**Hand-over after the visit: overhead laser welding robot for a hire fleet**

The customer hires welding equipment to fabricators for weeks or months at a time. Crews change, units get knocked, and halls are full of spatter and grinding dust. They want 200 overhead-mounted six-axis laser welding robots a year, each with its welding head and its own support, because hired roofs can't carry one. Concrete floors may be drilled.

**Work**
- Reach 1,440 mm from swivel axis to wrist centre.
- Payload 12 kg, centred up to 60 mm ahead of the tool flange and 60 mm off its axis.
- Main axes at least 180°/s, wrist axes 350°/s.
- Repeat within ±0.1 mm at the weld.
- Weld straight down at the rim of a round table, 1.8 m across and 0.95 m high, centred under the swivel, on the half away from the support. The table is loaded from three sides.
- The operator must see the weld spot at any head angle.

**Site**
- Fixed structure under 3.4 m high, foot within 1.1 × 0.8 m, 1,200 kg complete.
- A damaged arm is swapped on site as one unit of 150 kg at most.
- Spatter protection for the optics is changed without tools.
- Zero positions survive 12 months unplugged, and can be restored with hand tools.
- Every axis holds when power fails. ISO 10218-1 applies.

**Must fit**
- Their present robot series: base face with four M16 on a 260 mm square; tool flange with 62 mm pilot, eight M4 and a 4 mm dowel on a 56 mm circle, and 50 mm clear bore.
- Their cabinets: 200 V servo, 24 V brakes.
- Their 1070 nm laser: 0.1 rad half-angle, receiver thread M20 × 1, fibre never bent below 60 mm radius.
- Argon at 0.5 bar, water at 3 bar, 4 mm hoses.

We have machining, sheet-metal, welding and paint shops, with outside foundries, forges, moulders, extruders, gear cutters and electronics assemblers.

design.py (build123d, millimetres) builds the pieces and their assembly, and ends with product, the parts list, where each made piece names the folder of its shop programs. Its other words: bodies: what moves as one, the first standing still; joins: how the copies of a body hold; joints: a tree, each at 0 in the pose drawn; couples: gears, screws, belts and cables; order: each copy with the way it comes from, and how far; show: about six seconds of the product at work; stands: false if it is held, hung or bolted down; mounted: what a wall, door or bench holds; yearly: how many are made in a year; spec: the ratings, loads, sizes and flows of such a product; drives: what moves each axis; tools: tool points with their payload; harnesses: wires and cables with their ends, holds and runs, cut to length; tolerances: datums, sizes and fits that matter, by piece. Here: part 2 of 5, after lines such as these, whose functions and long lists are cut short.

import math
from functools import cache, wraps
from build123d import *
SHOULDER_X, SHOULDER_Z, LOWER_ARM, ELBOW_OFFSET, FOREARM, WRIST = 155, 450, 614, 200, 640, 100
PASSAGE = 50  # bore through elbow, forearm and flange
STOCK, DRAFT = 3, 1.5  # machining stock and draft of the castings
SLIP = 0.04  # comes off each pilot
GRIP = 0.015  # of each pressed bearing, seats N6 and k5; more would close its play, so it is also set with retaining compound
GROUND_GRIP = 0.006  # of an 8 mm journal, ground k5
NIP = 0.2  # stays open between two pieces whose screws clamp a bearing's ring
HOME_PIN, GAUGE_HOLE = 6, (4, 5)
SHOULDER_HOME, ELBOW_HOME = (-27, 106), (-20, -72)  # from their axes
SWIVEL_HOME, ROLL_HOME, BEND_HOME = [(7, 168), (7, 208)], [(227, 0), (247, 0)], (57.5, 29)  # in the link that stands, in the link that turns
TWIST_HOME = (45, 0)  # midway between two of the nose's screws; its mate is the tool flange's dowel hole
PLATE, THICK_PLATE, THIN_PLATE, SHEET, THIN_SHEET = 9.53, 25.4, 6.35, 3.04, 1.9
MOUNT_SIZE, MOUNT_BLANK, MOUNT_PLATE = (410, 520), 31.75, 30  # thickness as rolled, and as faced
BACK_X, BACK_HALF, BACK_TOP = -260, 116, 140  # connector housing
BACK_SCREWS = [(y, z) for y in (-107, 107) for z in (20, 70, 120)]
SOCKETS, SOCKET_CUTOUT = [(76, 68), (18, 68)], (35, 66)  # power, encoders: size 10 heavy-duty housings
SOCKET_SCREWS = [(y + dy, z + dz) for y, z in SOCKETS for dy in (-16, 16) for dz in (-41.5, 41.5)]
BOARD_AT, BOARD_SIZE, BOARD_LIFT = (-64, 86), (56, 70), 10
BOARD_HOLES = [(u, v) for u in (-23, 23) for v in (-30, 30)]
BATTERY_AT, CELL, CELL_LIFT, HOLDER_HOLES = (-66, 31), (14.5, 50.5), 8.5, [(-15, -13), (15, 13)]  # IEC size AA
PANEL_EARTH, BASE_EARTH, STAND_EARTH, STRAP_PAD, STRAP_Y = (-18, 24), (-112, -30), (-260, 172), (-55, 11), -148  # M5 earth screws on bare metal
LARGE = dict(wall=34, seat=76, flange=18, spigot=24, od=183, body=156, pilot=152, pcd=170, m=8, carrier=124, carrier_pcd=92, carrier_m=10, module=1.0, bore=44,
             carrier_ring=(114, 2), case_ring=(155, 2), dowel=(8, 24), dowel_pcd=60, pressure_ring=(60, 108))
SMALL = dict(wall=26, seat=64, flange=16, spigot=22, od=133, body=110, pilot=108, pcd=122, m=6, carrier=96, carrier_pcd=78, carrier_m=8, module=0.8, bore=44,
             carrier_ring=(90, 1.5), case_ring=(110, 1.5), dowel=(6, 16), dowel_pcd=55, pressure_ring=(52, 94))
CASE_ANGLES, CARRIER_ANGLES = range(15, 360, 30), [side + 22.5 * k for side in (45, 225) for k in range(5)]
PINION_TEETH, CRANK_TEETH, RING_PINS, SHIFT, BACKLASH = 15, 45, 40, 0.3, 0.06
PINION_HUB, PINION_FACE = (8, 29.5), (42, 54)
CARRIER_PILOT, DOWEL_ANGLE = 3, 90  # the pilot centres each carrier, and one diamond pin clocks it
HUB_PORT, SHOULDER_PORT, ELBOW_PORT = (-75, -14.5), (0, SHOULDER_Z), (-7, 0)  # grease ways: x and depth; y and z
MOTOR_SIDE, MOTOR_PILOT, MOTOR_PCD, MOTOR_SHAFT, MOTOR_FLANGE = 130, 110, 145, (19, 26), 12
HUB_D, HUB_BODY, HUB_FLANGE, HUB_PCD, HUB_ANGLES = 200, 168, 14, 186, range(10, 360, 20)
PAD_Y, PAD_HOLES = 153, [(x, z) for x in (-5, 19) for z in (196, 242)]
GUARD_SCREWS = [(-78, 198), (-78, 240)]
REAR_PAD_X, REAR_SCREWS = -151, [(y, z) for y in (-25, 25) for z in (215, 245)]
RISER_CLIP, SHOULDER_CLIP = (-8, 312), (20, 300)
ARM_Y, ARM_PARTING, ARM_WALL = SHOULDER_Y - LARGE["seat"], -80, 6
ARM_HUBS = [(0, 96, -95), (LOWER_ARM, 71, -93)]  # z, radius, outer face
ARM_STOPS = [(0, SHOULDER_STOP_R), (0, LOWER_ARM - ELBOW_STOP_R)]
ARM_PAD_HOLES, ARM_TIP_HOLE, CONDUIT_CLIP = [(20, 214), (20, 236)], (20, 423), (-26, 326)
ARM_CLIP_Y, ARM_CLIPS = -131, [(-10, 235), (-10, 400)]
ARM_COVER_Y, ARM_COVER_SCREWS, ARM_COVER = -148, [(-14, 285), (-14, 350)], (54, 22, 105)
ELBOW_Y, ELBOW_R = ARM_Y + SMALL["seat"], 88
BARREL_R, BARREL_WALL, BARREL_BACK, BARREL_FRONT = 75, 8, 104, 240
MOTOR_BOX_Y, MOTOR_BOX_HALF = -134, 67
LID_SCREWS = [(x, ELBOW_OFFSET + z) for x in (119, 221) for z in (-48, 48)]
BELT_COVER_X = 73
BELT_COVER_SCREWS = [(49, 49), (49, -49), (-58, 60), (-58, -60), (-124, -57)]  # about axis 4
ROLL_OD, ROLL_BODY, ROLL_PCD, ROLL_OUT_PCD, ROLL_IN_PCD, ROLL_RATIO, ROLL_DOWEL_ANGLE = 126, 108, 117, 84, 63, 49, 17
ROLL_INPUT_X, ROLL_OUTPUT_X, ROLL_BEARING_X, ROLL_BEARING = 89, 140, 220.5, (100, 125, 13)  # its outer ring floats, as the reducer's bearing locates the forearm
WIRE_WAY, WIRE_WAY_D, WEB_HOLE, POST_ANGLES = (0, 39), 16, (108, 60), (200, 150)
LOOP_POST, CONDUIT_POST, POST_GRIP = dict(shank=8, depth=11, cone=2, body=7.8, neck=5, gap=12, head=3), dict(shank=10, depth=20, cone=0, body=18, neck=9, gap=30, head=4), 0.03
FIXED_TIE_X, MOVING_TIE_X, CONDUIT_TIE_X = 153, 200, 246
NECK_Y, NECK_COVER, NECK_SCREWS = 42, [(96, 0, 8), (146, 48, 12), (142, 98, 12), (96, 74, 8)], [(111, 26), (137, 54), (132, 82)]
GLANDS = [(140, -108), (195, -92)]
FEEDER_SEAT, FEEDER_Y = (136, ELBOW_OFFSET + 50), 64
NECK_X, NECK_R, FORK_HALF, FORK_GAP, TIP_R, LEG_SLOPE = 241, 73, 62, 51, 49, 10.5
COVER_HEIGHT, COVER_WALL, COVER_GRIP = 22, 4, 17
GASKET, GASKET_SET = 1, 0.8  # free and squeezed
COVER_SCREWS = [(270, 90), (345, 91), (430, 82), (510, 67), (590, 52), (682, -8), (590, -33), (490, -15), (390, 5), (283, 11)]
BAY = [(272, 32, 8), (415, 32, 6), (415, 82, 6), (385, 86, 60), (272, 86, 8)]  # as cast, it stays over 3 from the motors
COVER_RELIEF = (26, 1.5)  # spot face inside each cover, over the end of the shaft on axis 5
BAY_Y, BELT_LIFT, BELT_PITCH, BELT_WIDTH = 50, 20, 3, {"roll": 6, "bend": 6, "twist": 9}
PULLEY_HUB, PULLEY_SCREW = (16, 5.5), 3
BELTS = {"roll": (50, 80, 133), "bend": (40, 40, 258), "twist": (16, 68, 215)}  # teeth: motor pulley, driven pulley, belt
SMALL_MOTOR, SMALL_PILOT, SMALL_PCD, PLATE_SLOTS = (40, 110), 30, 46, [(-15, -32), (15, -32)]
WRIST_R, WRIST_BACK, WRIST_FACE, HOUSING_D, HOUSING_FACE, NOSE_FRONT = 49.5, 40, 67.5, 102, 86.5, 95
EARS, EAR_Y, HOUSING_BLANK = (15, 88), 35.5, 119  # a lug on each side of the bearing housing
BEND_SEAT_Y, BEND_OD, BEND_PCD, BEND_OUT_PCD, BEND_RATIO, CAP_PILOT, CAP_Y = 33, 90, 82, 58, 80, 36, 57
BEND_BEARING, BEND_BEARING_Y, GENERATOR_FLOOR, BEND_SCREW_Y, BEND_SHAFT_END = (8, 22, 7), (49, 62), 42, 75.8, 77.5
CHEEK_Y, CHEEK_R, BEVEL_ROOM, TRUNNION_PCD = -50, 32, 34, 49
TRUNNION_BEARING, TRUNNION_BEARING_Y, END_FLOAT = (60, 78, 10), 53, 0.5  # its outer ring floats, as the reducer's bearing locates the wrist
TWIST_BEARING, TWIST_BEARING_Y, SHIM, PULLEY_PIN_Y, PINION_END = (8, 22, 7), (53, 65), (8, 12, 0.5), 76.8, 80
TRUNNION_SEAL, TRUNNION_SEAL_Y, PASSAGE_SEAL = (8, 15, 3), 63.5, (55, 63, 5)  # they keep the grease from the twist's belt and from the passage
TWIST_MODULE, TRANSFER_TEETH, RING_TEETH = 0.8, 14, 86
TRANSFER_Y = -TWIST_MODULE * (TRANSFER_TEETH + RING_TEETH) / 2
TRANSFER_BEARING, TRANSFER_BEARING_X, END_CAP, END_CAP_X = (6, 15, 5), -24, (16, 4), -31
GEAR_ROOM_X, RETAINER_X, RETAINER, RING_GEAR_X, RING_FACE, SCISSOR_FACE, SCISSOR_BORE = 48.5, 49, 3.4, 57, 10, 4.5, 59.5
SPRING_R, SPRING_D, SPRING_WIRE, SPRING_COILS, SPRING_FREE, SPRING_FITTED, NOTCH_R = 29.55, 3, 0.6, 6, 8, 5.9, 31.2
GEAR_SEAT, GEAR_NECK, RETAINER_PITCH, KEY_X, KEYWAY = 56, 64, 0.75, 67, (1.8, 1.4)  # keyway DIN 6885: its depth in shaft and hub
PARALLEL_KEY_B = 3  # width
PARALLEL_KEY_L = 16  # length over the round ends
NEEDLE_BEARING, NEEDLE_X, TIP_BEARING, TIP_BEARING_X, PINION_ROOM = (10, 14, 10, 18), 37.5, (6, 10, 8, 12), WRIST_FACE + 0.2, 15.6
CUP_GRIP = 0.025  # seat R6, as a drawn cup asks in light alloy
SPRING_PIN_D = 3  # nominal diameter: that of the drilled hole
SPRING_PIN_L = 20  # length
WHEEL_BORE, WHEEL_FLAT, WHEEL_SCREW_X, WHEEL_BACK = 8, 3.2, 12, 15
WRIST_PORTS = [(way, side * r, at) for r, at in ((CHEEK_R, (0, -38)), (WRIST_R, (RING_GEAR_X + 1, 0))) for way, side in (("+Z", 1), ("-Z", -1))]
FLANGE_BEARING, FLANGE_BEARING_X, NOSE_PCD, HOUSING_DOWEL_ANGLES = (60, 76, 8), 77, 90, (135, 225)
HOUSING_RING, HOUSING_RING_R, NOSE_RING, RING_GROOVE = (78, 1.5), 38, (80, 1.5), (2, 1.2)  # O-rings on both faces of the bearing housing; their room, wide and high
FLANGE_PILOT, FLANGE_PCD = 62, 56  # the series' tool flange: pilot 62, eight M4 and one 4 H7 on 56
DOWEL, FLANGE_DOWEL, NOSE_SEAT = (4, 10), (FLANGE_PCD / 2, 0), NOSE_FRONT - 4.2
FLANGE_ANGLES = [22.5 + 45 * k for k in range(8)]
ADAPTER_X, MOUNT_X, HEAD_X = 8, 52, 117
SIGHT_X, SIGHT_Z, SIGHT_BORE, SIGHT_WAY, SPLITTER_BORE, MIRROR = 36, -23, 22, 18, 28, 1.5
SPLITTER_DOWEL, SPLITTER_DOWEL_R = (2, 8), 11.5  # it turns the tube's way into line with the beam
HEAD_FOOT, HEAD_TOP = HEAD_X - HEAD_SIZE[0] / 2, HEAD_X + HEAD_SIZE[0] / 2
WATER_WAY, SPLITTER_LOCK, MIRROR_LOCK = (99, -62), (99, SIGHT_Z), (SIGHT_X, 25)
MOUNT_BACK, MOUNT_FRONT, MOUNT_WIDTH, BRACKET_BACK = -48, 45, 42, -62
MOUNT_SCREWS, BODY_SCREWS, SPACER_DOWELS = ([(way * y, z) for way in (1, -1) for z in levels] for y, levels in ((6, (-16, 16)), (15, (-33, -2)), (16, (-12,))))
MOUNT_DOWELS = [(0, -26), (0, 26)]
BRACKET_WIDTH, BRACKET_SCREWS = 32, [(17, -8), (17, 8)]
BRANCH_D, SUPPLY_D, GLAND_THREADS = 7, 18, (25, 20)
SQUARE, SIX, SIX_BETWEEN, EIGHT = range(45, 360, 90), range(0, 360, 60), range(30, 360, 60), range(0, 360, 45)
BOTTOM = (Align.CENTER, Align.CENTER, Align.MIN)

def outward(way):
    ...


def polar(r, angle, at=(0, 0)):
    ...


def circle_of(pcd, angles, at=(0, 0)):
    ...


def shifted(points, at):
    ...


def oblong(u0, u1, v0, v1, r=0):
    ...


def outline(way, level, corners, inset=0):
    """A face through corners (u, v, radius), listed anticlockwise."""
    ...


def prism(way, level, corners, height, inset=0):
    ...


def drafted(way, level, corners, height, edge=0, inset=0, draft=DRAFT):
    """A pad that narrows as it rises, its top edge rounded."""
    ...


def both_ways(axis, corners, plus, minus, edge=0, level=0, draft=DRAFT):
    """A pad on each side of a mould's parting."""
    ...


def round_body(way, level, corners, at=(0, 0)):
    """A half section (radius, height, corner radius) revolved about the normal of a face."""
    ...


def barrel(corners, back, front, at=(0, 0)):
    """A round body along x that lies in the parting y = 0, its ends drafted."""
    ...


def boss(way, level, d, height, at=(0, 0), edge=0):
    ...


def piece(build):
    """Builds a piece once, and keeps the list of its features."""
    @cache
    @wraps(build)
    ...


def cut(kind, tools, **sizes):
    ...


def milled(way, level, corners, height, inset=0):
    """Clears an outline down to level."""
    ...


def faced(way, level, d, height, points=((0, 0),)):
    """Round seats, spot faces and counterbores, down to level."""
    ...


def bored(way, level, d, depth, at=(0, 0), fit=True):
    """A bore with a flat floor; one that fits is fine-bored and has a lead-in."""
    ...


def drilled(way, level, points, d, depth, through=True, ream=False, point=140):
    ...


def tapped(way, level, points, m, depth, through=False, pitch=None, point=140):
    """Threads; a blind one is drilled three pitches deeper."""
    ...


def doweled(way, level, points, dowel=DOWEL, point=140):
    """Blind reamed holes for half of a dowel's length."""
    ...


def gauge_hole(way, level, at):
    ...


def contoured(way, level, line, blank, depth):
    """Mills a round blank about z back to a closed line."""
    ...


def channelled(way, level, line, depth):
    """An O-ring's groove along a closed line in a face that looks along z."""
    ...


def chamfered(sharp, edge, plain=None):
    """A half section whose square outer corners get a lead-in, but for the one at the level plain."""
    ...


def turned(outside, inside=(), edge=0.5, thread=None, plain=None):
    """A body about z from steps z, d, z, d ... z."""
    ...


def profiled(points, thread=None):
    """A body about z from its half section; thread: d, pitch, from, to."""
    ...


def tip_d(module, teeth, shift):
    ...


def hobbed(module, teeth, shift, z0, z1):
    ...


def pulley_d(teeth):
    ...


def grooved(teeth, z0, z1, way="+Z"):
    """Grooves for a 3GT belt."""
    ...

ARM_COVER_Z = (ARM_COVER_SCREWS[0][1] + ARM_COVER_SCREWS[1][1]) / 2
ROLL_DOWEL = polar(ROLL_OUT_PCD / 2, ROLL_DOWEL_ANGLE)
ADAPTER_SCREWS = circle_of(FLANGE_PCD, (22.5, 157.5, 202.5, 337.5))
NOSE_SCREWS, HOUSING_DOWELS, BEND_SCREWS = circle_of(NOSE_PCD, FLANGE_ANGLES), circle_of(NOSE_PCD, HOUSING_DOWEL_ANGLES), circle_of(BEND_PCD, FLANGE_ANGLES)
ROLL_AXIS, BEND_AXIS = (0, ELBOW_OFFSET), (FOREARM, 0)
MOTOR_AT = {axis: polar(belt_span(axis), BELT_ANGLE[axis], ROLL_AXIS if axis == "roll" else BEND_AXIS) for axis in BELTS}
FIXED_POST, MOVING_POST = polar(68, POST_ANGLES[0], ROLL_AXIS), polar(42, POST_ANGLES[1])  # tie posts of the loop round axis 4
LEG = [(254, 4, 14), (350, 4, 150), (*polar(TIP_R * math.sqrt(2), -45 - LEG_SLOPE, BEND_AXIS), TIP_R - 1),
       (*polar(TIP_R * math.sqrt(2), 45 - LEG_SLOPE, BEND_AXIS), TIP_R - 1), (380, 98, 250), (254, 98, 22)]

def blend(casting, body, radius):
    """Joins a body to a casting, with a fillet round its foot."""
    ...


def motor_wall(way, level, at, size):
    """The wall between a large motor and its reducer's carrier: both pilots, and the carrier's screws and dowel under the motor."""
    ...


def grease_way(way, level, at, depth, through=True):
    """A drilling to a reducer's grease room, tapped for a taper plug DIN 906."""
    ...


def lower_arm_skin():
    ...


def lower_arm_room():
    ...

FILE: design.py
@piece
def make_lower_arm():
    with BuildPart() as arm:
        add(lower_arm_skin())
        add(lower_arm_room(), mode=Mode.SUBTRACT)
        for (z, r, outer), size in zip(ARM_HUBS, (LARGE, SMALL)):
            faced("+Y", ARM_Y, 2 * r + 2, STOCK, [(0, z)])
            bored("+Y", ARM_Y, size["pilot"], size["spigot"] + 2, (0, z))
            tapped("+Y", ARM_Y, circle_of(size["pcd"], CASE_ANGLES, (0, z)), size["m"], 2 * size["m"] + 3)
        faced("+Y", ARM_Y, 34, 2, ARM_STOPS)
        drilled("+Y", ARM_Y, ARM_STOPS, 6.8, 67)  # they also hold it on the mill
        tapped("+Y", ARM_Y, ARM_STOPS, 16, 27)
        milled("+Y", ARM_Y + 3, oblong(0, 42, 193, 257, 12), 2)
        faced("+Y", ARM_Y + 3, 34, 2, [CONDUIT_CLIP])
        tapped("+Y", ARM_Y + 3, [*ARM_PAD_HOLES, CONDUIT_CLIP], 5, 9)
        tapped("+Y", ARM_Y, [ARM_TIP_HOLE], 5, 7)
        drilled("+Y", ARM_Y, [SHOULDER_HOME, *shifted([ELBOW_HOME], (0, LOWER_ARM))], HOME_PIN, 15, through=False, ream=True)
        for (z, r, outer), size in zip(ARM_HUBS, (LARGE, SMALL)):  # grease ways
            faced("-Y", outer, 22, 10, [(0, z)])
            tapped("-Y", outer, [(0, z)], 10, ARM_Y - size["spigot"] - 2 - outer, through=True, pitch=1)
        for at in ARM_CLIPS:
            milled("-Y", ARM_CLIP_Y, shifted(oblong(-18, 36, -18, 18, 12), at), 2)
        faced("-Y", ARM_COVER_Y, 24, 2, ARM_COVER_SCREWS)
        tapped("-Y", ARM_CLIP_Y, ARM_CLIPS, 5, 12, through=True)
        tapped("-Y", ARM_COVER_Y, ARM_COVER_SCREWS, 5, 11)
    return arm.part


@cache
def elbow_skin():
    back, front = BARREL_BACK - STOCK, BARREL_FRONT + STOCK
    with BuildPart() as skin:
        add(barrel(oblong(0, BARREL_R, back - 5, front + 5), back - 1, front + 1, ROLL_AXIS))
        blend(skin, drafted("+Y", 0, [(90, -28, 15), (234, 116, 20), (234, 190, 15), (128, 190, 15), (128, 125, 40), (90, 72, 30)], NECK_Y, 12), 6)  # neck
        add(drafted("-Y", 0, [(back - 3, ELBOW_OFFSET - MOTOR_BOX_HALF - 2, 7), (BARREL_FRONT - 2, ELBOW_OFFSET - MOTOR_BOX_HALF - 2, 22),
                              (BARREL_FRONT - 2, ELBOW_OFFSET + MOTOR_BOX_HALF + 2, 22), (back - 3, ELBOW_OFFSET + MOTOR_BOX_HALF + 2, 7)], STOCK - MOTOR_BOX_Y, 4, draft=1))
        add([boss("+Y", 0, 2 * ELBOW_R, ELBOW_Y + STOCK, edge=4), boss("-Y", 0, 2 * ELBOW_R, SMALL["wall"] - ELBOW_Y + CARRIER_PILOT + STOCK, edge=4)])
        add(both_ways("Y", [(56, -66, 0), (236, 114, 20), (236, 160, 0), (108, 160, 0), (108, 112, 30), (10, 84, 0)], 7, 19))  # web
        add(drafted("-Y", 0, [(84, 9, 9), (127, 9, 12), (234, 116, 20), (234, 170, 9), (110, 170, 9), (110, 100, 30), (84, 60, 20)], 48, 6))
        blend(skin, both_ways("Y", [(*polar(r, 104 + a), 5) for r, a in ((76, -10), (112, -5), (112, 5), (76, 10))], 7, 50, 2), 3)  # stop lug
        add(drafted("+Y", -49, [(123, 22, 7), (214, 113, 7), (123, 113, 10)], 46, 5, draft=2), mode=Mode.SUBTRACT)  # lightens the neck
        blend(skin, boss("+Y", 30, 20, FEEDER_Y + 2 - 30, FEEDER_SEAT), 4)  # seat for a wire feeder's bracket
    return skin.part


@cache
def elbow_room():
    r, wall = BARREL_R - BARREL_WALL, BARREL_BACK + 12
    with BuildPart() as room:
        add(round_body("+X", 0, [(0, 68, 0), (50, 70, 0), (50, wall, 0), (r, wall, 4), (r, ROLL_BEARING_X - 6, 4), (56, ROLL_BEARING_X - 6, 0), (56, 275, 0), (0, 277, 0)], ROLL_AXIS))
        add(drafted("-Y", -20, oblong(wall + 1, ROLL_BEARING_X - 7, ELBOW_OFFSET - 57, ELBOW_OFFSET + 57, 8), 70, draft=1))
        add(drafted("-Y", -72, oblong(wall + 1, BARREL_FRONT - 11, ELBOW_OFFSET - 58, ELBOW_OFFSET + 58, 12), 52, 4, draft=1))
        add(drafted("-Y", -110, oblong(124, 216, ELBOW_OFFSET - 46, ELBOW_OFFSET + 46, 16), 55))
    return room.part


@piece
def make_elbow():
    far, bottom = ELBOW_Y - SMALL["wall"] - CARRIER_PILOT, ELBOW_OFFSET - MOTOR_BOX_HALF + 2
    with BuildPart() as elbow:
        add(elbow_skin())
        add(elbow_room(), mode=Mode.SUBTRACT)
        faced("-Y", far, 160, 32)
        milled("-Y", MOTOR_BOX_Y, oblong(88, 250, ELBOW_OFFSET - 80, ELBOW_OFFSET + 80, 12), STOCK)
        tapped("-Y", MOTOR_BOX_Y, LID_SCREWS, 4, 6)
        faced("+Y", ELBOW_Y, 2 * ELBOW_R + 1, STOCK)
        motor_wall("+Y", ELBOW_Y, (0, 0), SMALL)
        grease_way("-X", -ELBOW_R, ELBOW_PORT, ELBOW_R - SMALL["bore"] / 2 + 2)
        faced("+Y", FEEDER_Y, 24, 3, [FEEDER_SEAT])
        tapped("+Y", FEEDER_Y, [FEEDER_SEAT], 8, 8)
        drilled("+Y", NECK_Y, [WEB_HOLE], 16, 90)
        tapped("+Y", NECK_Y, NECK_SCREWS, 4, 8, point=118)
        drilled("+Y", ELBOW_Y, [ELBOW_HOME], HOME_PIN, ELBOW_Y - far, ream=True)
        gauge_hole("+Z", ELBOW_OFFSET + BARREL_R, ROLL_HOME[0])
        milled("-X", BARREL_BACK, oblong(MOTOR_BOX_Y - 15, 90, ELBOW_OFFSET - 78, ELBOW_OFFSET + 90, 12), STOCK + 4)
        bored("-X", BARREL_BACK, ROLL_BODY, 14, ROLL_AXIS)
        milled("-X", BARREL_BACK + 24, shifted(oblong(-23, 23, -25, 22, 5), MOTOR_AT["roll"]), 24)
        tapped("-X", BARREL_BACK, circle_of(ROLL_PCD, EIGHT, ROLL_AXIS) + shifted(PLATE_SLOTS, MOTOR_AT["roll"]) + shifted(BELT_COVER_SCREWS, ROLL_AXIS), 4, 9.2)
        drilled("-X", BARREL_BACK, [FIXED_POST], LOOP_POST["shank"], 17, ream=True)
        faced("+X", BARREL_FRONT, 2 * BARREL_R + 8, STOCK + 3, [ROLL_AXIS])
        bored("+X", BARREL_FRONT, ROLL_BEARING[1], BARREL_FRONT - ROLL_BEARING_X + END_FLOAT, ROLL_AXIS)
        bored("+X", ROLL_BEARING_X - END_FLOAT, ROLL_BEARING[1] - 6, 8, ROLL_AXIS, fit=False)
        faced("-Z", bottom, 34, 5, GLANDS)
        for at, thread in zip(GLANDS, GLAND_THREADS):
            tapped("-Z", bottom, [at], thread, 10, through=True, pitch=1.5)
    return elbow.part


def belt_cover_body(inset, start, height, edge):
    corners = [(MOTOR_BOX_Y, -MOTOR_BOX_HALF, 14), (-34, -MOTOR_BOX_HALF - 1, 20), (-17, -BARREL_R, 60), (BARREL_R, -BARREL_R, BARREL_R - 0.5),
               (BARREL_R, BARREL_R, BARREL_R - 0.5), (-17, BARREL_R, 60), (-34, MOTOR_BOX_HALF + 1, 20), (MOTOR_BOX_Y, MOTOR_BOX_HALF, 14)]
    return drafted("-X", start, corners, height, edge, inset)


@cache
def belt_cover_skin():
    return belt_cover_body(0, BARREL_BACK + 2, BARREL_BACK + 2 - BELT_COVER_X, 9) + boss("-X", BELT_COVER_X, 80, 4)


@cache
def belt_cover_room():
    rim, height = BARREL_BACK + 2, BARREL_BACK + 2 - BELT_COVER_X
    with BuildPart() as room:
        add([belt_cover_body(5, rim, height - 4.5, 4), drafted("+X", rim, oblong(-108, 36, -42, 42, 20), 25)])
        add([boss("+X", BELT_COVER_X, 17, height, at) for at in BELT_COVER_SCREWS], mode=Mode.SUBTRACT)
    return room.part


@piece
def make_belt_cover():
    with BuildPart() as cover:
        add(belt_cover_skin())
        add(belt_cover_room(), mode=Mode.SUBTRACT)
        milled("+X", BARREL_BACK, oblong(MOTOR_BOX_Y - 8, BARREL_R + 8, -BARREL_R - 8, BARREL_R + 8, 15), 2)
        bored("+X", BARREL_BACK, ROLL_OD + 2, 13, fit=False)
        faced("-X", BELT_COVER_X - 2, 86, 2)
        bored("-X", BELT_COVER_X - 2, PASSAGE + 4, 7)
        tapped("-X", BELT_COVER_X - 2, circle_of(66, SQUARE), 3, 6.5, through=True)
        faced("-X", BARREL_BACK - 13, 8, 20, BELT_COVER_SCREWS)
        drilled("-X", BARREL_BACK - 13, BELT_COVER_SCREWS, 4.5, 13)
    return cover.part


SIDE_POCKET = [(265, 15, 10), (351, 15, 160), (500, -5, 12), (500, 62, 12), (379, 87, 100), (265, 87, 12)]


@cache
def forearm_skin():
    with BuildPart() as skin:
        add(both_ways("Y", LEG, FORK_HALF + 2, FORK_HALF + 2, draft=1))
        blend(skin, barrel([(0, 230, 0), (NECK_R, 230, 0), (NECK_R, 265, 14), (33, 306, 6), (0, 310, 0)], NECK_X - STOCK - 1, 306), 4)
        for way in ("+Y", "-Y"):
            add(drafted(way, -(NECK_R + 2) * outward(way).Y, SIDE_POCKET, NECK_R - BAY_Y, 3, inset=2), mode=Mode.SUBTRACT)
    return skin.part


@cache
def forearm_room():
    """The gap between the legs, the conduit's passage and the motors' bay."""
    gap = FORK_GAP + 2
    with BuildPart() as room:
        add(prism("+Z", -90, [(428, -36, 35), (505, -36, 30), (530, -gap, 20), (730, -gap, 0), (730, gap, 0), (530, gap, 20), (505, 36, 30), (428, 36, 35)], 220))
        add(both_ways("Y", oblong(400, 715, -75, 115, 10), 60, 60), mode=Mode.INTERSECT)
        add([boss(way, -(gap + 1) * outward(way).Y, 88, 5, BEND_AXIS) for way in ("+Y", "-Y")], mode=Mode.SUBTRACT)
        add(round_body("+X", 0, [(0, 199, 0), (PASSAGE / 2 + 1, 200, 0), (PASSAGE / 2 + 1, 470, 0), (0, 470, 0)]))
        add(both_ways("Y", BAY, 90, 90, draft=1))
    return room.part


@piece
def make_forearm():
    with BuildPart() as forearm:
        add(forearm_skin())
        add(forearm_room(), mode=Mode.SUBTRACT)
        for way, axis in (("+Y", "bend"), ("-Y", "twist")):
            side = outward(way).Y
            milled(way, side * FORK_HALF, LEG, 14, inset=-1.5)
            milled(way, side * BAY_Y, SIDE_POCKET, FORK_HALF - BAY_Y)
            tapped(way, side * FORK_HALF, [at for at in COVER_SCREWS if at[0] < 530], 4, 9.5)
            tapped(way, side * FORK_HALF, [at for at in COVER_SCREWS if at[0] > 530], 4, 13, through=True)
            tapped(way, side * BAY_Y, shifted(PLATE_SLOTS, MOTOR_AT[axis]), 4, 9)
        faced("+Y", CAP_Y, 70, FORK_HALF - CAP_Y, [BEND_AXIS])
        bored("+Y", CAP_Y, CAP_PILOT, 9, BEND_AXIS)
        drilled("+Y", CAP_Y, circle_of(BEND_OUT_PCD, EIGHT, BEND_AXIS), 4.5, 8)
        bored("-Y", -FORK_HALF, TRUNNION_BEARING[1], FORK_HALF - TRUNNION_BEARING_Y + END_FLOAT, BEND_AXIS)
        bored("-Y", END_FLOAT - TRUNNION_BEARING_Y, TRUNNION_BEARING[1] - 4, 5, BEND_AXIS, fit=False)
        milled("-Z", 46, oblong(FOREARM - 58, FOREARM + 70, -FORK_GAP, FORK_GAP, 11), 92)
        faced("-X", NECK_X, 2 * NECK_R + 8, STOCK + 3)
        bored("-X", NECK_X, 58, 4)
        tapped("-X", NECK_X, circle_of(ROLL_OUT_PCD, SIX), 6, 16)
        drilled("-X", NECK_X, [WIRE_WAY], WIRE_WAY_D, 36, through=False)
        gauge_hole("+Z", NECK_R, ROLL_HOME[1])
        gauge_hole("+Z", TIP_R + 0.5, (FOREARM, BEND_HOME[0]))
    return forearm.part


@cache
def side_cover_skin(way):
    return drafted(way, outward(way).Y * (FORK_HALF - 2), LEG, COVER_HEIGHT + 2, 8, inset=1)


@cache
def side_cover_room(way):
    side, back = outward(way).Y, "-Y" if way == "+Y" else "+Y"
    rim, top = side * (FORK_HALF - 2), side * (FORK_HALF + COVER_HEIGHT)
    with BuildPart() as room:
        add([drafted(way, rim, LEG, COVER_HEIGHT + 2 - COVER_WALL, 4, inset=COVER_WALL + 2), drafted(back, rim, LEG, 20, inset=20)])
        add([boss(back, top, 14, COVER_HEIGHT + 2, at) for at in COVER_SCREWS], mode=Mode.SUBTRACT)
    return room.part


def side_cover(way):
    side, back = outward(way).Y, "-Y" if way == "+Y" else "+Y"
    with BuildPart() as cover:
        add(side_cover_skin(way))
        add(side_cover_room(way), mode=Mode.SUBTRACT)
        milled(back, side * (FORK_HALF + GASKET_SET), LEG, 2 + GASKET_SET, inset=-3)
        faced(back, side * (FORK_HALF + COVER_HEIGHT - COVER_WALL + COVER_RELIEF[1]), *COVER_RELIEF, [BEND_AXIS])
        if way == "-Y":  # the front boss stays clear of the trunnion's bearing
            faced("+Y", -TRUNNION_BEARING_Y - TRUNNION_BEARING[2] - END_FLOAT, TRUNNION_BEARING[1] + 2, 1, [BEND_AXIS])
        faced(way, side * (FORK_HALF + COVER_GRIP), 8, COVER_HEIGHT - COVER_GRIP, COVER_SCREWS)
        drilled(way, side * (FORK_HALF + COVER_GRIP), COVER_SCREWS, 4.5, COVER_GRIP - GASKET_SET)
    return cover.part


@piece
def make_bend_cover():
    return side_cover("+Y")


@piece
def make_twist_cover():
    return side_cover("-Y")


@cache
def wrist_body_skin():
    half, front = PASSAGE / 2, WRIST_FACE + STOCK
    plan = [(-55, CHEEK_Y - STOCK, 0), (front, CHEEK_Y - STOCK, 0), (front, 52, 0), (57, 52, 0), (52, 44 + STOCK, 0), (-55, 44 + STOCK, 0),
            (-55, half, 0), (WRIST_BACK, half, 3), (WRIST_BACK, -half, 3), (-55, -half, 0)]
    with BuildPart() as skin:
        add(round_body("+X", 0, oblong(0, WRIST_R, 0, NOSE_FRONT)))
        add(prism("+Y", -60, [(4, -30, 0), (38, -33, 14), (56, -56, 0), (WRIST, -56, 0), (WRIST, 56, 0), (56, 56, 0), (38, 33, 14), (4, 30, 0), (3, 0, 0)], 120), mode=Mode.INTERSECT)
        add(round_body("+Y", 0, oblong(0, TIP_R, 10, 60)))
        add(round_body("-Y", 0, oblong(0, CHEEK_R, 10, 60)))
        add(both_ways("Z", plan, 55, 55), mode=Mode.INTERSECT)
        add(both_ways("Z", oblong(NEEDLE_X, front - 0.5, -FORK_GAP, TRANSFER_Y, 3), 13, 13, 2))  # swellings over the pinion and its bearing
        add(both_ways("Z", oblong(20, TIP_R - 1, CHEEK_Y - 2, TRANSFER_Y, 3), 12, 12, 2))
    return skin.part


@piece
def make_wrist_body():
    shaft, seal_floor, cap_floor = (TRANSFER_Y, 0), GEAR_ROOM_X - PASSAGE_SEAL[2], END_CAP_X + END_CAP[1]
    shoulder = TRANSFER_BEARING_X + TRANSFER_BEARING[2]
    with BuildPart() as body:
        add(wrist_body_skin())
        faced("+X", WRIST_FACE, 2 * WRIST_R + 8, STOCK)
        bored("+X", WRIST_FACE, 71.5, WRIST_FACE - GEAR_ROOM_X, fit=False)
        bored("+X", GEAR_ROOM_X, *PASSAGE_SEAL[1:])
        bored("+X", seal_floor, PASSAGE_SEAL[0] + 1.5, 7, fit=False)
        bored("+X", WRIST_FACE, PINION_ROOM, WRIST_FACE - GEAR_ROOM_X, shaft, fit=False)
        drilled("+X", GEAR_ROOM_X, [shaft], NEEDLE_BEARING[0] + 1, GEAR_ROOM_X - BEVEL_ROOM / 2 + 3, through=False)
        bored("+X", GEAR_ROOM_X, NEEDLE_BEARING[1] - CUP_GRIP, GEAR_ROOM_X - NEEDLE_X, shaft)
        tapped("+X", WRIST_FACE, NOSE_SCREWS, 4, 13, point=118)
        doweled("+X", WRIST_FACE, HOUSING_DOWELS)
        faced("-X", END_CAP_X, 18, CHEEK_R + END_CAP_X, [shaft])
        bored("-X", END_CAP_X, END_CAP[0], END_CAP[1], shaft)
        bored("-X", cap_floor, TRANSFER_BEARING[1] - GRIP, shoulder - cap_floor, shaft)
        drilled("-X", END_CAP_X, [shaft], 12.5, 16)
        faced("+Y", 44, 2 * TIP_R + 2, 7)
        bored("+Y", 44, BEND_OD, 44 - BEND_SEAT_Y)
        tapped("+Y", BEND_SEAT_Y, BEND_SCREWS, 3, BEND_SEAT_Y - PASSAGE / 2 + 2, through=True)
        gauge_hole("+Z", TIP_R, (0, BEND_HOME[1]))
        faced("-Y", CHEEK_Y, 2 * TIP_R + 2, STOCK)
        bored("-Y", CHEEK_Y, BEVEL_ROOM, 22.3)
        tapped("-Y", CHEEK_Y, circle_of(TRUNNION_PCD, SQUARE), 4, 9)
        for port in WRIST_PORTS:
            grease_way(*port, 17)
    return body.part


# ================================================================ Drive pieces
@piece
def make_swivel_hub():
    wall = LARGE["wall"]
    with BuildPart() as hub:
        turned([-wall - CARRIER_PILOT, 140, -wall, HUB_D - 3 * SLIP, HUB_FLANGE - wall, HUB_BODY, 0],
               [-wall - CARRIER_PILOT, LARGE["carrier"], -wall, LARGE["bore"], -6, MOTOR_PILOT, 0])
        motor_wall("+Z", 0, (0, 0), LARGE)
        drilled("+Z", HUB_FLANGE - wall, circle_of(HUB_PCD, HUB_ANGLES), 6.6, HUB_FLANGE)
        grease_way("+Z", 0, (HUB_PORT[0], 0), 1 - HUB_PORT[1], through=False)
        grease_way("-X", -HUB_BODY / 2 - 0.5, (0, HUB_PORT[1]), (HUB_BODY - LARGE["bore"]) / 2 + 2)
    return hub.part


def pinion(module):
    (hub_top, hub_end), (teeth_top, end) = PINION_HUB, PINION_FACE
    tip, neck, hub, bore, floor, edge = tip_d(module, PINION_TEETH, SHIFT) / 2, 6.25 * module, 17.5, MOTOR_SHAFT[0] / 2, -MOTOR_SHAFT[1], 0.3
    with BuildPart() as gear:
        profiled([(tip - edge, -end), (tip, edge - end), (tip, -teeth_top - edge), (tip - edge, -teeth_top), (neck, -teeth_top), (neck, -hub_end),
                  (bore, -hub_end), (hub, 7 - hub_end),  # the cone leaves the hob its run-out
                  (hub, -hub_top - edge), (hub - edge, -hub_top), (bore + edge, -hub_top), (bore, -hub_top - edge), (bore, floor), (2.25, floor), (2.25, -end)])
        milled("+Z", 3 - MOTOR_SHAFT[1], oblong(4, 14.6, -3, 3, 2.5), MOTOR_SHAFT[1] - 3 - hub_top)  # for a key DIN 6885, 6 x 6
        hobbed(module, PINION_TEETH, SHIFT, -end, -teeth_top)
    return gear.part


@piece
def make_large_pinion():
    return pinion(LARGE["module"])


@piece
def make_small_pinion():
    return pinion(SMALL["module"])


@piece
def make_roll_tube():
    bore, _, width = ROLL_BEARING
    flange, land, inside, edge = ROLL_BEARING_X - 1, ROLL_BEARING_X + width, PASSAGE / 2, 0.5
    rear, rim, waist, journal, lip, front = (d / 2 for d in (66 - SLIP, 98, 58, bore + GRIP, 110, 58 - SLIP))
    with BuildPart() as tube:
        profiled(chamfered([(rear, ROLL_OUTPUT_X - 2), (rear, ROLL_OUTPUT_X), (rim, ROLL_OUTPUT_X), (rim, ROLL_OUTPUT_X + 10), (waist, ROLL_OUTPUT_X + 10), (waist, flange),
                            (journal, flange), (journal, land), (lip, land), (lip, NECK_X - 4), (lip - 2.3, NECK_X),  # the cone leads the seal's lip on
                            (front, NECK_X), (front, NECK_X + 3), (inside, NECK_X + 3), (inside, ROLL_OUTPUT_X - 2)], edge))
        drilled("+Z", NECK_X, circle_of(ROLL_OUT_PCD, SIX), 6.6, NECK_X - flange)
        drilled("+Z", NECK_X, [WIRE_WAY], WIRE_WAY_D, NECK_X - flange)
        drilled("+Z", NECK_X, [MOVING_POST], LOOP_POST["shank"], NECK_X - flange, ream=True)
        drilled("-Z", ROLL_OUTPUT_X, circle_of(ROLL_OUT_PCD, SIX), 11, 10)  # ways for the forearm's screws
        tapped("-Z", ROLL_OUTPUT_X, circle_of(ROLL_OUT_PCD, SIX_BETWEEN), 5, 10, through=True)
        doweled("-Z", ROLL_OUTPUT_X, [ROLL_DOWEL])
    return tube.part


def tie_post(tie, shank, depth, cone, body, neck, gap, head):
    """tie: from its pressed end to the middle of the neck."""
    pressed, start, end = (shank + POST_GRIP) / 2, tie - gap / 2, tie + gap / 2
    with BuildPart() as post:
        profiled(chamfered([(pressed, 0), (pressed, depth), (body / 2, depth + cone), (body / 2, start), (neck / 2, start), (neck / 2, end),
                            (body / 2, end), (body / 2, end + head), (0, end + head), (0, 0)], 0.8))
    return post.part


@piece
def make_fixed_tie_post():
    return tie_post(FIXED_TIE_X - BARREL_BACK - 1, **LOOP_POST)


@piece
def make_moving_tie_post():
    return tie_post(NECK_X - 1 - MOVING_TIE_X, **LOOP_POST)


@piece
def make_conduit_post():
    return tie_post(CONDUIT_TIE_X - MOUNT_SIZE[0] / 2 + CONDUIT_POST["depth"], **CONDUIT_POST)


@piece
def make_bore_liner():
    face = BELT_COVER_X - 2
    with BuildPart() as liner:
        turned([face - 3, 76, face, PASSAGE + 3.9, ROLL_OUTPUT_X - 3], [face - 3, PASSAGE, ROLL_OUTPUT_X - 3])
        drilled("-Z", face - 3, circle_of(66, SQUARE), 3.4, 3)
    return liner.part


@piece
def make_roll_pulley():
    teeth, belt = BELTS["roll"][1], BARREL_BACK - BELT_LIFT
    with BuildPart() as pulley:
        turned([belt - 4, pulley_d(teeth), belt + 4, 70, ROLL_INPUT_X, 58 - SLIP, ROLL_INPUT_X + 4.5], [belt - 4, 55, ROLL_INPUT_X + 4.5], edge=0.3)
        faced("-Z", belt - 0.5, 6, 3.5, circle_of(ROLL_IN_PCD, SIX))
        drilled("-Z", belt - 0.5, circle_of(ROLL_IN_PCD, SIX), 3.4, ROLL_INPUT_X - belt + 0.5)
        grooved(teeth, belt - 4, belt + 4, "-Z")
    return pulley.part


@piece
def make_twist_pulley():
    """Dished, to reach over the trunnion's boss."""
    teeth, belt, (bore, outside, width) = BELTS["twist"][1], BAY_Y + BELT_LIFT, TWIST_BEARING
    pin, hub, half = SPRING_PIN_D, SPRING_PIN_L, BELT_WIDTH["twist"] / 2 + 0.5
    with BuildPart() as pulley:
        turned([belt - half, pulley_d(teeth), belt + half, hub, PINION_END], [belt - half, outside + 8, TWIST_BEARING_Y[1] + width + SHIM[2], bore, PINION_END], edge=0.3)
        drilled("+X", hub / 2, [(0, PULLEY_PIN_Y)], pin, hub)
        grooved(teeth, belt - half, belt + half, "-Z")
    return pulley.part

@piece
def make_bend_input_pulley():
    """Dished over the cap's boss, which brings the belt close to the outer bearing."""
    teeth, belt, (bore, outside, width) = BELTS["bend"][1], BAY_Y + BELT_LIFT, BEND_BEARING
    hub, half, end = PULLEY_HUB[0], BELT_WIDTH["bend"] / 2 + 0.5, BEND_SCREW_Y + PULLEY_SCREW
    with BuildPart() as pulley:
        turned([belt - half, pulley_d(teeth), belt + half, hub, end], [belt - half, outside + 7.5, BEND_BEARING_Y[1] + width + SHIM[2], bore, end], edge=0.3)
        tapped("+X", hub / 2, [(0, BEND_SCREW_Y)], 3, (hub - bore) / 2 + 0.5, through=True)
        grooved(teeth, belt - half, belt + half, "-Z")
    return pulley.part


@piece
def make_bend_cap():
    (_, outside, width), (inner, outer) = BEND_BEARING, BEND_BEARING_Y
    with BuildPart() as cap:
        turned([inner, CAP_PILOT - SLIP, CAP_Y, 69, CAP_Y + 3, outside + 6, outer + width], [inner, outside - GRIP, inner + width, outside - 3, outer, outside - GRIP, outer + width], edge=0.3)
        drilled("+Z", CAP_Y + 3, circle_of(BEND_OUT_PCD, EIGHT), 4.5, 3)
    return cap.part


@piece
def make_bend_shaft():
    """Ground k5 for its bearings. A screw through it draws the wave generator against the collar."""
    (bore, _, width), (inner, outer) = BEND_BEARING, BEND_BEARING_Y
    with BuildPart() as shaft:
        turned([GENERATOR_FLOOR + 0.3, bore - 0.02, inner - 2, 10.5, inner, bore + GROUND_GRIP, BEND_SHAFT_END], [GENERATOR_FLOOR + 0.3, 3.2, BEND_SHAFT_END], edge=0.3)
        milled("+X", 3.5, oblong(-9, 9, 29, inner - 2, 3.5), 1)  # flats for wave generator and pulley
        milled("+X", 3.5, oblong(-9, 9, outer + width + 3, 90, 3.5), 1)
    return shaft.part


@piece
def make_trunnion():
    """A lip seal sits between its two small bearings."""
    (bore, _, width), (_, outside, narrow), (inner, outer), (_, seal, thick) = TRUNNION_BEARING, TWIST_BEARING, TWIST_BEARING_Y, TRUNNION_SEAL
    face, lip = -CHEEK_Y, TRUNNION_BEARING_Y + width
    with BuildPart() as trunnion:
        turned([face - 2, BEVEL_ROOM - SLIP, face, bore + GRIP, lip, bore + 5, lip + 1.5, outside + 6, outer + narrow],
               [face - 2, 28, inner - SHIM[2], outside - GRIP, inner + narrow, outside - 3, TRUNNION_SEAL_Y - thick, seal, TRUNNION_SEAL_Y, seal - 3,
                outer - 0.5, outside - 3, outer, outside - GRIP, outer + narrow], edge=0.3)
        faced("+Z", face + 9, 8, lip + 1.5 - face - 9, circle_of(TRUNNION_PCD, SQUARE))
        drilled("+Z", face + 9, circle_of(TRUNNION_PCD, SQUARE), 4.5, 9)
        tapped("+Z", lip + 1.5, circle_of(TRUNNION_PCD, (90, 270)), 5, lip + 1.5 - face, through=True)  # for jacking screws
    return trunnion.part


@piece
def make_transfer_shaft():
    end, shoulder, collar = TRANSFER_BEARING_X + NIP, TRANSFER_BEARING_X + TRANSFER_BEARING[2], WHEEL_BACK + SHIM[2]
    teeth = RING_GEAR_X - SCISSOR_FACE - 0.5, RING_GEAR_X + RING_FACE + 0.2
    with BuildPart() as shaft:
        turned([end, TRANSFER_BEARING[0], shoulder, WHEEL_BORE - 0.01, collar, NEEDLE_BEARING[0], NEEDLE_X + NEEDLE_BEARING[2] + 0.5, 9,
                teeth[0], tip_d(TWIST_MODULE, TRANSFER_TEETH, SHIFT), teeth[1], TIP_BEARING[0], TIP_BEARING_X + TIP_BEARING[2] - 0.5], edge=0.3)
        milled("+Y", WHEEL_FLAT, oblong(-9, 9, shoulder - 5, WHEEL_BACK + 0.2, 3.5), 1)  # drives the bevel wheel by its flatted bore
        tapped("-Z", end, [(0, 0)], 3, 7, point=118)
        hobbed(TWIST_MODULE, TRANSFER_TEETH, SHIFT, *teeth)
    return shaft.part


@piece
def make_ring_gear():
    """Keyed to the flange's tube. With the springs' torque added, its flanks bear 1250 MPa at rated torque and 1500 at peak, which is all that their case endures."""
    back, r, half = RETAINER_X + RETAINER, GEAR_SEAT / 2, SPRING_FREE / 2
    notch = prism("+Z", back, oblong(r - 2, r + 4, -half, half), RING_GEAR_X - back)  # for a spring
    with BuildPart() as gear:
        turned([back, SCISSOR_BORE - SLIP, RING_GEAR_X, tip_d(TWIST_MODULE, RING_TEETH, -SHIFT), RING_GEAR_X + RING_FACE, GEAR_NECK, FLANGE_BEARING_X], [back, GEAR_SEAT, FLANGE_BEARING_X], edge=0.3)
        cut("groove", [notch.rotate(Axis.Z, angle) for angle in EIGHT], way="-Z", angles=EIGHT, path=[(r + half + 3, 0), (r - 1, 0)], width=SPRING_FREE, z0=back, z1=RING_GEAR_X, through=False)
        with BuildSketch():
            Rectangle(r + KEYWAY[1], PARALLEL_KEY_B, align=(Align.MIN, Align.CENTER))
        extrude(amount=FLANGE_BEARING_X, mode=Mode.SUBTRACT)
        hobbed(TWIST_MODULE, RING_TEETH, -SHIFT, RING_GEAR_X, RING_GEAR_X + RING_FACE)
    return gear.part


@piece
def make_scissor_gear():
    """Each spring lies half in its notch and half in the hub's. It meets the pinion first; the flange is then turned on by one tooth and pushed home."""
    with BuildPart() as gear:
        turned([0, tip_d(TWIST_MODULE, RING_TEETH, -SHIFT), SCISSOR_FACE], [0, SCISSOR_BORE, SCISSOR_FACE], edge=0.3)
        with BuildSketch():
            for angle in EIGHT[:4]:
                Rectangle(2 * NOTCH_R, SPRING_FREE, rotation=angle)
        extrude(amount=SCISSOR_FACE, mode=Mode.SUBTRACT)
        hobbed(TWIST_MODULE, RING_TEETH, -SHIFT, 0, SCISSOR_FACE)
    return gear.part


@piece
def make_scissor_spring():
    with BuildPart() as spring:
        Cylinder(SPRING_D / 2, SPRING_FITTED, align=BOTTOM)
        Hole(SPRING_D / 2 - SPRING_WIRE)
    return spring.part


@piece
def make_scissor_retainer():
    """A ring nut, set with thread locker. Through the ring gear's hub it clamps the flange bearing's inner ring, and leaves the scissor gear 0.1 of play."""
    with BuildPart() as nut:
        turned([0, 65, RETAINER], [0, GEAR_SEAT, RETAINER], edge=0.3, thread=(GEAR_SEAT, RETAINER_PITCH, RETAINER, 0))
        drilled("+Z", RETAINER, circle_of(60.5, SQUARE), 2.5, RETAINER)  # for a peg spanner
    return nut.part


@piece
def make_tool_flange():
    """Its tube reaches back through the gears into a lip seal, and is the passage's wall."""
    shoulder, end, key, length = FLANGE_BEARING_X + FLANGE_BEARING[2], GEAR_ROOM_X - PASSAGE_SEAL[2] - 1, PARALLEL_KEY_B, PARALLEL_KEY_L
    inside, land, gear, journal, lip, pilot = (d / 2 for d in (PASSAGE, PASSAGE_SEAL[0], GEAR_SEAT - 0.01, FLANGE_BEARING[0], 65, FLANGE_PILOT - 0.02))
    with BuildPart() as flange:
        profiled(chamfered([(land - 1, end), (land, end + 2.5),  # the cone leads the seal's lip on
                            (land, RETAINER_X - 0.5), (gear, RETAINER_X), (gear, FLANGE_BEARING_X + NIP), (journal, FLANGE_BEARING_X + NIP), (journal, shoulder),
                            (lip, shoulder), (lip, WRIST - 5), (pilot, WRIST - 5), (pilot, WRIST), (inside, WRIST), (inside, end)], 0.3),
                 thread=(GEAR_SEAT, RETAINER_PITCH, RETAINER_X, RETAINER_X + RETAINER + 2 * RETAINER_PITCH))
        milled("+X", GEAR_SEAT / 2 - KEYWAY[0], oblong(-key / 2, key / 2, KEY_X - length / 2, KEY_X + length / 2, key / 2), KEYWAY[0])
        tapped("+Z", WRIST, circle_of(FLANGE_PCD, FLANGE_ANGLES), 4, 9.5)
        doweled("+Z", WRIST, [FLANGE_DOWEL])
    return flange.part


@cache
def housing_ring_line():
    """The rear O-ring goes round ring gear and pinion together."""
    with BuildSketch(mode=Mode.PRIVATE) as inside:
        Circle(HOUSING_RING_R)
        with Locations((TRANSFER_Y, 0)):
            Circle((PINION_ROOM + RING_GROOVE[0]) / 2)
        fillet(inside.vertices().filter_by(lambda corner: abs(corner.Y) > 1), 5)
    return inside.sketch.wire()


@piece
def make_bearing_housing():
    """It shuts the gear room, and holds the flange's bearing and, in a blind seat, the pinion's tip."""
    outer, face = FLANGE_BEARING[1], WRIST_FACE
    with BuildSketch() as rim:
        Circle(HOUSING_D / 2)
        with Locations((EAR_Y, 0)):
            RectangleRounded(*EARS, 6)
        fillet(rim.vertices().filter_by(lambda corner: corner.X > 0 and abs(corner.Y) > 1 and math.hypot(corner.X, corner.Y) < HOUSING_D / 2 + 0.01), 7)
    with BuildPart() as housing:
        turned([face, HOUSING_BLANK, HOUSING_FACE], [face, GEAR_NECK + 1.5, FLANGE_BEARING_X - 0.7, outer - 7, FLANGE_BEARING_X, outer, HOUSING_FACE], edge=0.3)
        contoured("-Z", face, rim.sketch.wire(), HOUSING_BLANK, HOUSING_FACE - face)
        bored("-Z", face, TIP_BEARING[1] - CUP_GRIP, TIP_BEARING_X + TIP_BEARING[2] - face, (TRANSFER_Y, 0))
        doweled("-Z", face, HOUSING_DOWELS)
        channelled("-Z", face, housing_ring_line(), RING_GROOVE[1])
        channelled("+Z", HOUSING_FACE, Wire.make_circle(sum(NOSE_RING) / 2), RING_GROOVE[1] - NIP)
        drilled("+Z", HOUSING_FACE, NOSE_SCREWS, 4.5, HOUSING_FACE - face)
        drilled("+Z", HOUSING_FACE, [TWIST_HOME], *GAUGE_HOLE, through=False, ream=True)
    return housing.part


@piece
def make_wrist_nose():
    """Its spigot clamps the bearing's outer ring, and through it the housing to the wrist body."""
    _, outer, width = FLANGE_BEARING
    ring, face = FLANGE_BEARING_X + width, HOUSING_FACE + NIP
    with BuildPart() as nose:
        turned([ring, outer - SLIP, face, HOUSING_D, NOSE_FRONT - 3, HOUSING_D - 5, NOSE_FRONT], [ring, 71, NOSE_FRONT - 6, 75, NOSE_FRONT], edge=0.8)
        faced("+Z", NOSE_SEAT, 8, NOSE_FRONT - NOSE_SEAT, NOSE_SCREWS)
        drilled("+Z", NOSE_SEAT, NOSE_SCREWS, 4.5, NOSE_SEAT - face)
        drilled("+Z", NOSE_FRONT, [TWIST_HOME], 4.5, NOSE_FRONT - face)  # way for the gauge's pin
    return nose.part


# ================================================================ Sheet pieces
def blank(corners, holes, thickness=SHEET, slots=(), windows=()):
    """A laser-cut blank. holes: points by diameter; slots for M4, along x; windows: outlines."""
    with BuildPart() as flat:
        with BuildSketch():
            add(outline("+Z", 0, corners))
            for d, points in holes.items():
                with Locations(*points):
                    Circle(d / 2, mode=Mode.SUBTRACT)
            for at in slots:
                with Locations(at):
                    SlotOverall(8, 4.5, mode=Mode.SUBTRACT)
            for window in windows:
                add(outline("+Z", 0, window), mode=Mode.SUBTRACT)
        extrude(amount=thickness)
    return flat.part


@piece
def make_motor_plate():
    return blank(oblong(-23, 23, -37.5, 22, 3), {SMALL_PILOT + 0.2: [(0, 0)], 4.5: circle_of(SMALL_PCD, SQUARE)}, slots=PLATE_SLOTS)


def pressure_ring(bore, outside, holes, d):
    with BuildPart() as ring:
        with BuildSketch():
            Circle(outside / 2)
            Circle(bore / 2, mode=Mode.SUBTRACT)
            with Locations(*holes):
                Circle(d / 2, mode=Mode.SUBTRACT)
        extrude(amount=SHEET)
    return ring.part


@piece
def make_shoulder_ring():
    return pressure_ring(*LARGE["pressure_ring"], circle_of(LARGE["carrier_pcd"], CARRIER_ANGLES), LARGE["carrier_m"] + 0.5)


@piece
def make_elbow_ring():
    return pressure_ring(*SMALL["pressure_ring"], circle_of(SMALL["carrier_pcd"], CARRIER_ANGLES), SMALL["carrier_m"] + 0.5)


@piece
def make_neck_cover():
    return blank(NECK_COVER, {4.5: NECK_SCREWS, 18: [WEB_HOLE]}, THIN_SHEET)


@piece
def make_connector_plate():
    w, h = SOCKET_CUTOUT
    with BuildPart() as panel:
        add(blank(oblong(-BACK_HALF + 1, BACK_HALF - 1, 3, BACK_TOP - 3, 6), {5.5: BACK_SCREWS}, THIN_PLATE, windows=[shifted(oblong(-w / 2, w / 2, -h / 2, h / 2, 2), at) for at in SOCKETS]))
        tapped("+Z", THIN_PLATE, SOCKET_SCREWS, 4, THIN_PLATE, through=True)
        tapped("+Z", THIN_PLATE, shifted(BOARD_HOLES, BOARD_AT) + shifted(HOLDER_HOLES, BATTERY_AT), 3, THIN_PLATE, through=True)
        tapped("+Z", THIN_PLATE, [PANEL_EARTH], 5, THIN_PLATE, through=True)
    return panel.part


@piece
def make_cable_bracket():
    with BuildPart() as bracket:
        add(blank(oblong(-82, 82, 203, 378, 10), {6.6: REAR_SCREWS, 14: [(-62, 356), (62, 356)]}, THIN_PLATE))
        tapped("+Z", THIN_PLATE, [RISER_CLIP], 5, THIN_PLATE, through=True)
    return bracket.part


@piece
def make_cable_guard():
    return blank([(-172, 183, 5), (-64, 183, 5), (-64, 256, 5), (-108, 256, 6), (-108, 312, 16), (-152, 312, 16), (-152, 266, 4), (-172, 266, 5)], {6.6: GUARD_SCREWS}, THIN_PLATE)


@piece
def make_shoulder_bracket():
    with BuildPart() as bracket:
        add(blank(oblong(-16, 32, 184, SHOULDER_CLIP[1] + 24, 6), {6.6: PAD_HOLES}, THIN_PLATE))
        tapped("+Z", THIN_PLATE, [SHOULDER_CLIP], 5, THIN_PLATE, through=True)
    return bracket.part


@piece
def make_motor_box_lid():
    return blank(oblong(108, 230, ELBOW_OFFSET - 59, ELBOW_OFFSET + 59, 14), {4.5: LID_SCREWS})


@piece
def make_cover_gasket():
    with BuildPart() as gasket:
        with BuildSketch():
            add(outline("+Z", 0, LEG))
            add(outline("+Z", 0, LEG, COVER_WALL + 3), mode=Mode.SUBTRACT)
            with Locations(*COVER_SCREWS):
                Circle(6)
                Circle(4.2 / 2, mode=Mode.SUBTRACT)
            with Locations(BEND_AXIS):
                Circle(TRUNNION_BEARING[1] / 2 + 0.3, mode=Mode.SUBTRACT)
            add(outline("+Z", 0, LEG, 1.2), mode=Mode.INTERSECT)
        extrude(amount=GASKET)
    return gasket.part


@piece
def make_arm_cover():
    width, depth, length = ARM_COVER
    with BuildPart() as cover:
        with BuildSketch(Plane.XZ):
            RectangleRounded(width, 2 * depth, 2 * THIN_SHEET, align=(Align.CENTER, Align.MIN))
            offset(amount=-THIN_SHEET, mode=Mode.SUBTRACT)
            Rectangle(width, depth, align=(Align.CENTER, Align.MIN), mode=Mode.INTERSECT)
        extrude(amount=length / 2, both=True)
        with Locations(*shifted(ARM_COVER_SCREWS, (0, -ARM_COVER_Z))):
            Hole(5.5 / 2)
    return cover.part


# ================================================================ Laser head
@piece
def make_head_adapter():
    with BuildPart() as adapter:
        turned([-3, 74, ADAPTER_X], [-3, FLANGE_PILOT, 0, 16, ADAPTER_X])
        drilled("+Z", ADAPTER_X, ADAPTER_SCREWS + MOUNT_SCREWS, 4.5, ADAPTER_X)
        drilled("+Z", ADAPTER_X, [FLANGE_DOWEL, *MOUNT_DOWELS], DOWEL[0], ADAPTER_X, ream=True)
    return adapter.part


@piece
def make_head_mount():
    with BuildPart() as mount:
        extrude(outline("+Z", MOUNT_BACK, oblong(ADAPTER_X, MOUNT_X, -MOUNT_WIDTH / 2, MOUNT_WIDTH / 2)), amount=MOUNT_FRONT - MOUNT_BACK)
        drilled("-Z", MOUNT_BACK, [(SIGHT_X, 0)], SIGHT_BORE, MOUNT_FRONT - MOUNT_BACK, ream=True)
        drilled("+X", MOUNT_X, [(0, SIGHT_Z)], SIGHT_WAY, MOUNT_X - SIGHT_X - 4)
        tapped("-Y", -MOUNT_WIDTH / 2, [MIRROR_LOCK], 4, (MOUNT_WIDTH - SIGHT_BORE) / 2 + 0.5, through=True)
        tapped("-Z", MOUNT_BACK, BRACKET_SCREWS, 4, 9)
        tapped("-X", ADAPTER_X, MOUNT_SCREWS, 4, 10)
        doweled("-X", ADAPTER_X, MOUNT_DOWELS)
        faced("-X", MOUNT_X - 30, 8, MOUNT_X - 30 - ADAPTER_X, BODY_SCREWS)
        drilled("+X", MOUNT_X, BODY_SCREWS, 4.5, 30)
        doweled("+X", MOUNT_X, SPACER_DOWELS)
    return mount.part


@piece
def make_head_spacer():
    length = HEAD_FOOT - MOUNT_X
    with BuildPart() as spacer:
        extrude(outline("+X", MOUNT_X, oblong(-MOUNT_WIDTH / 2, MOUNT_WIDTH / 2, -38, 4)), amount=length)
        drilled("+X", HEAD_FOOT, [(0, SIGHT_Z)], SIGHT_WAY, length)
        drilled("+X", HEAD_FOOT, BODY_SCREWS, 4.5, length)
        doweled("-X", MOUNT_X, SPACER_DOWELS)
        doweled("+X", HEAD_FOOT, SPACER_DOWELS)
        doweled("+X", HEAD_FOOT, [(0, SIGHT_Z + SPLITTER_DOWEL_R)], SPLITTER_DOWEL)
    return spacer.part
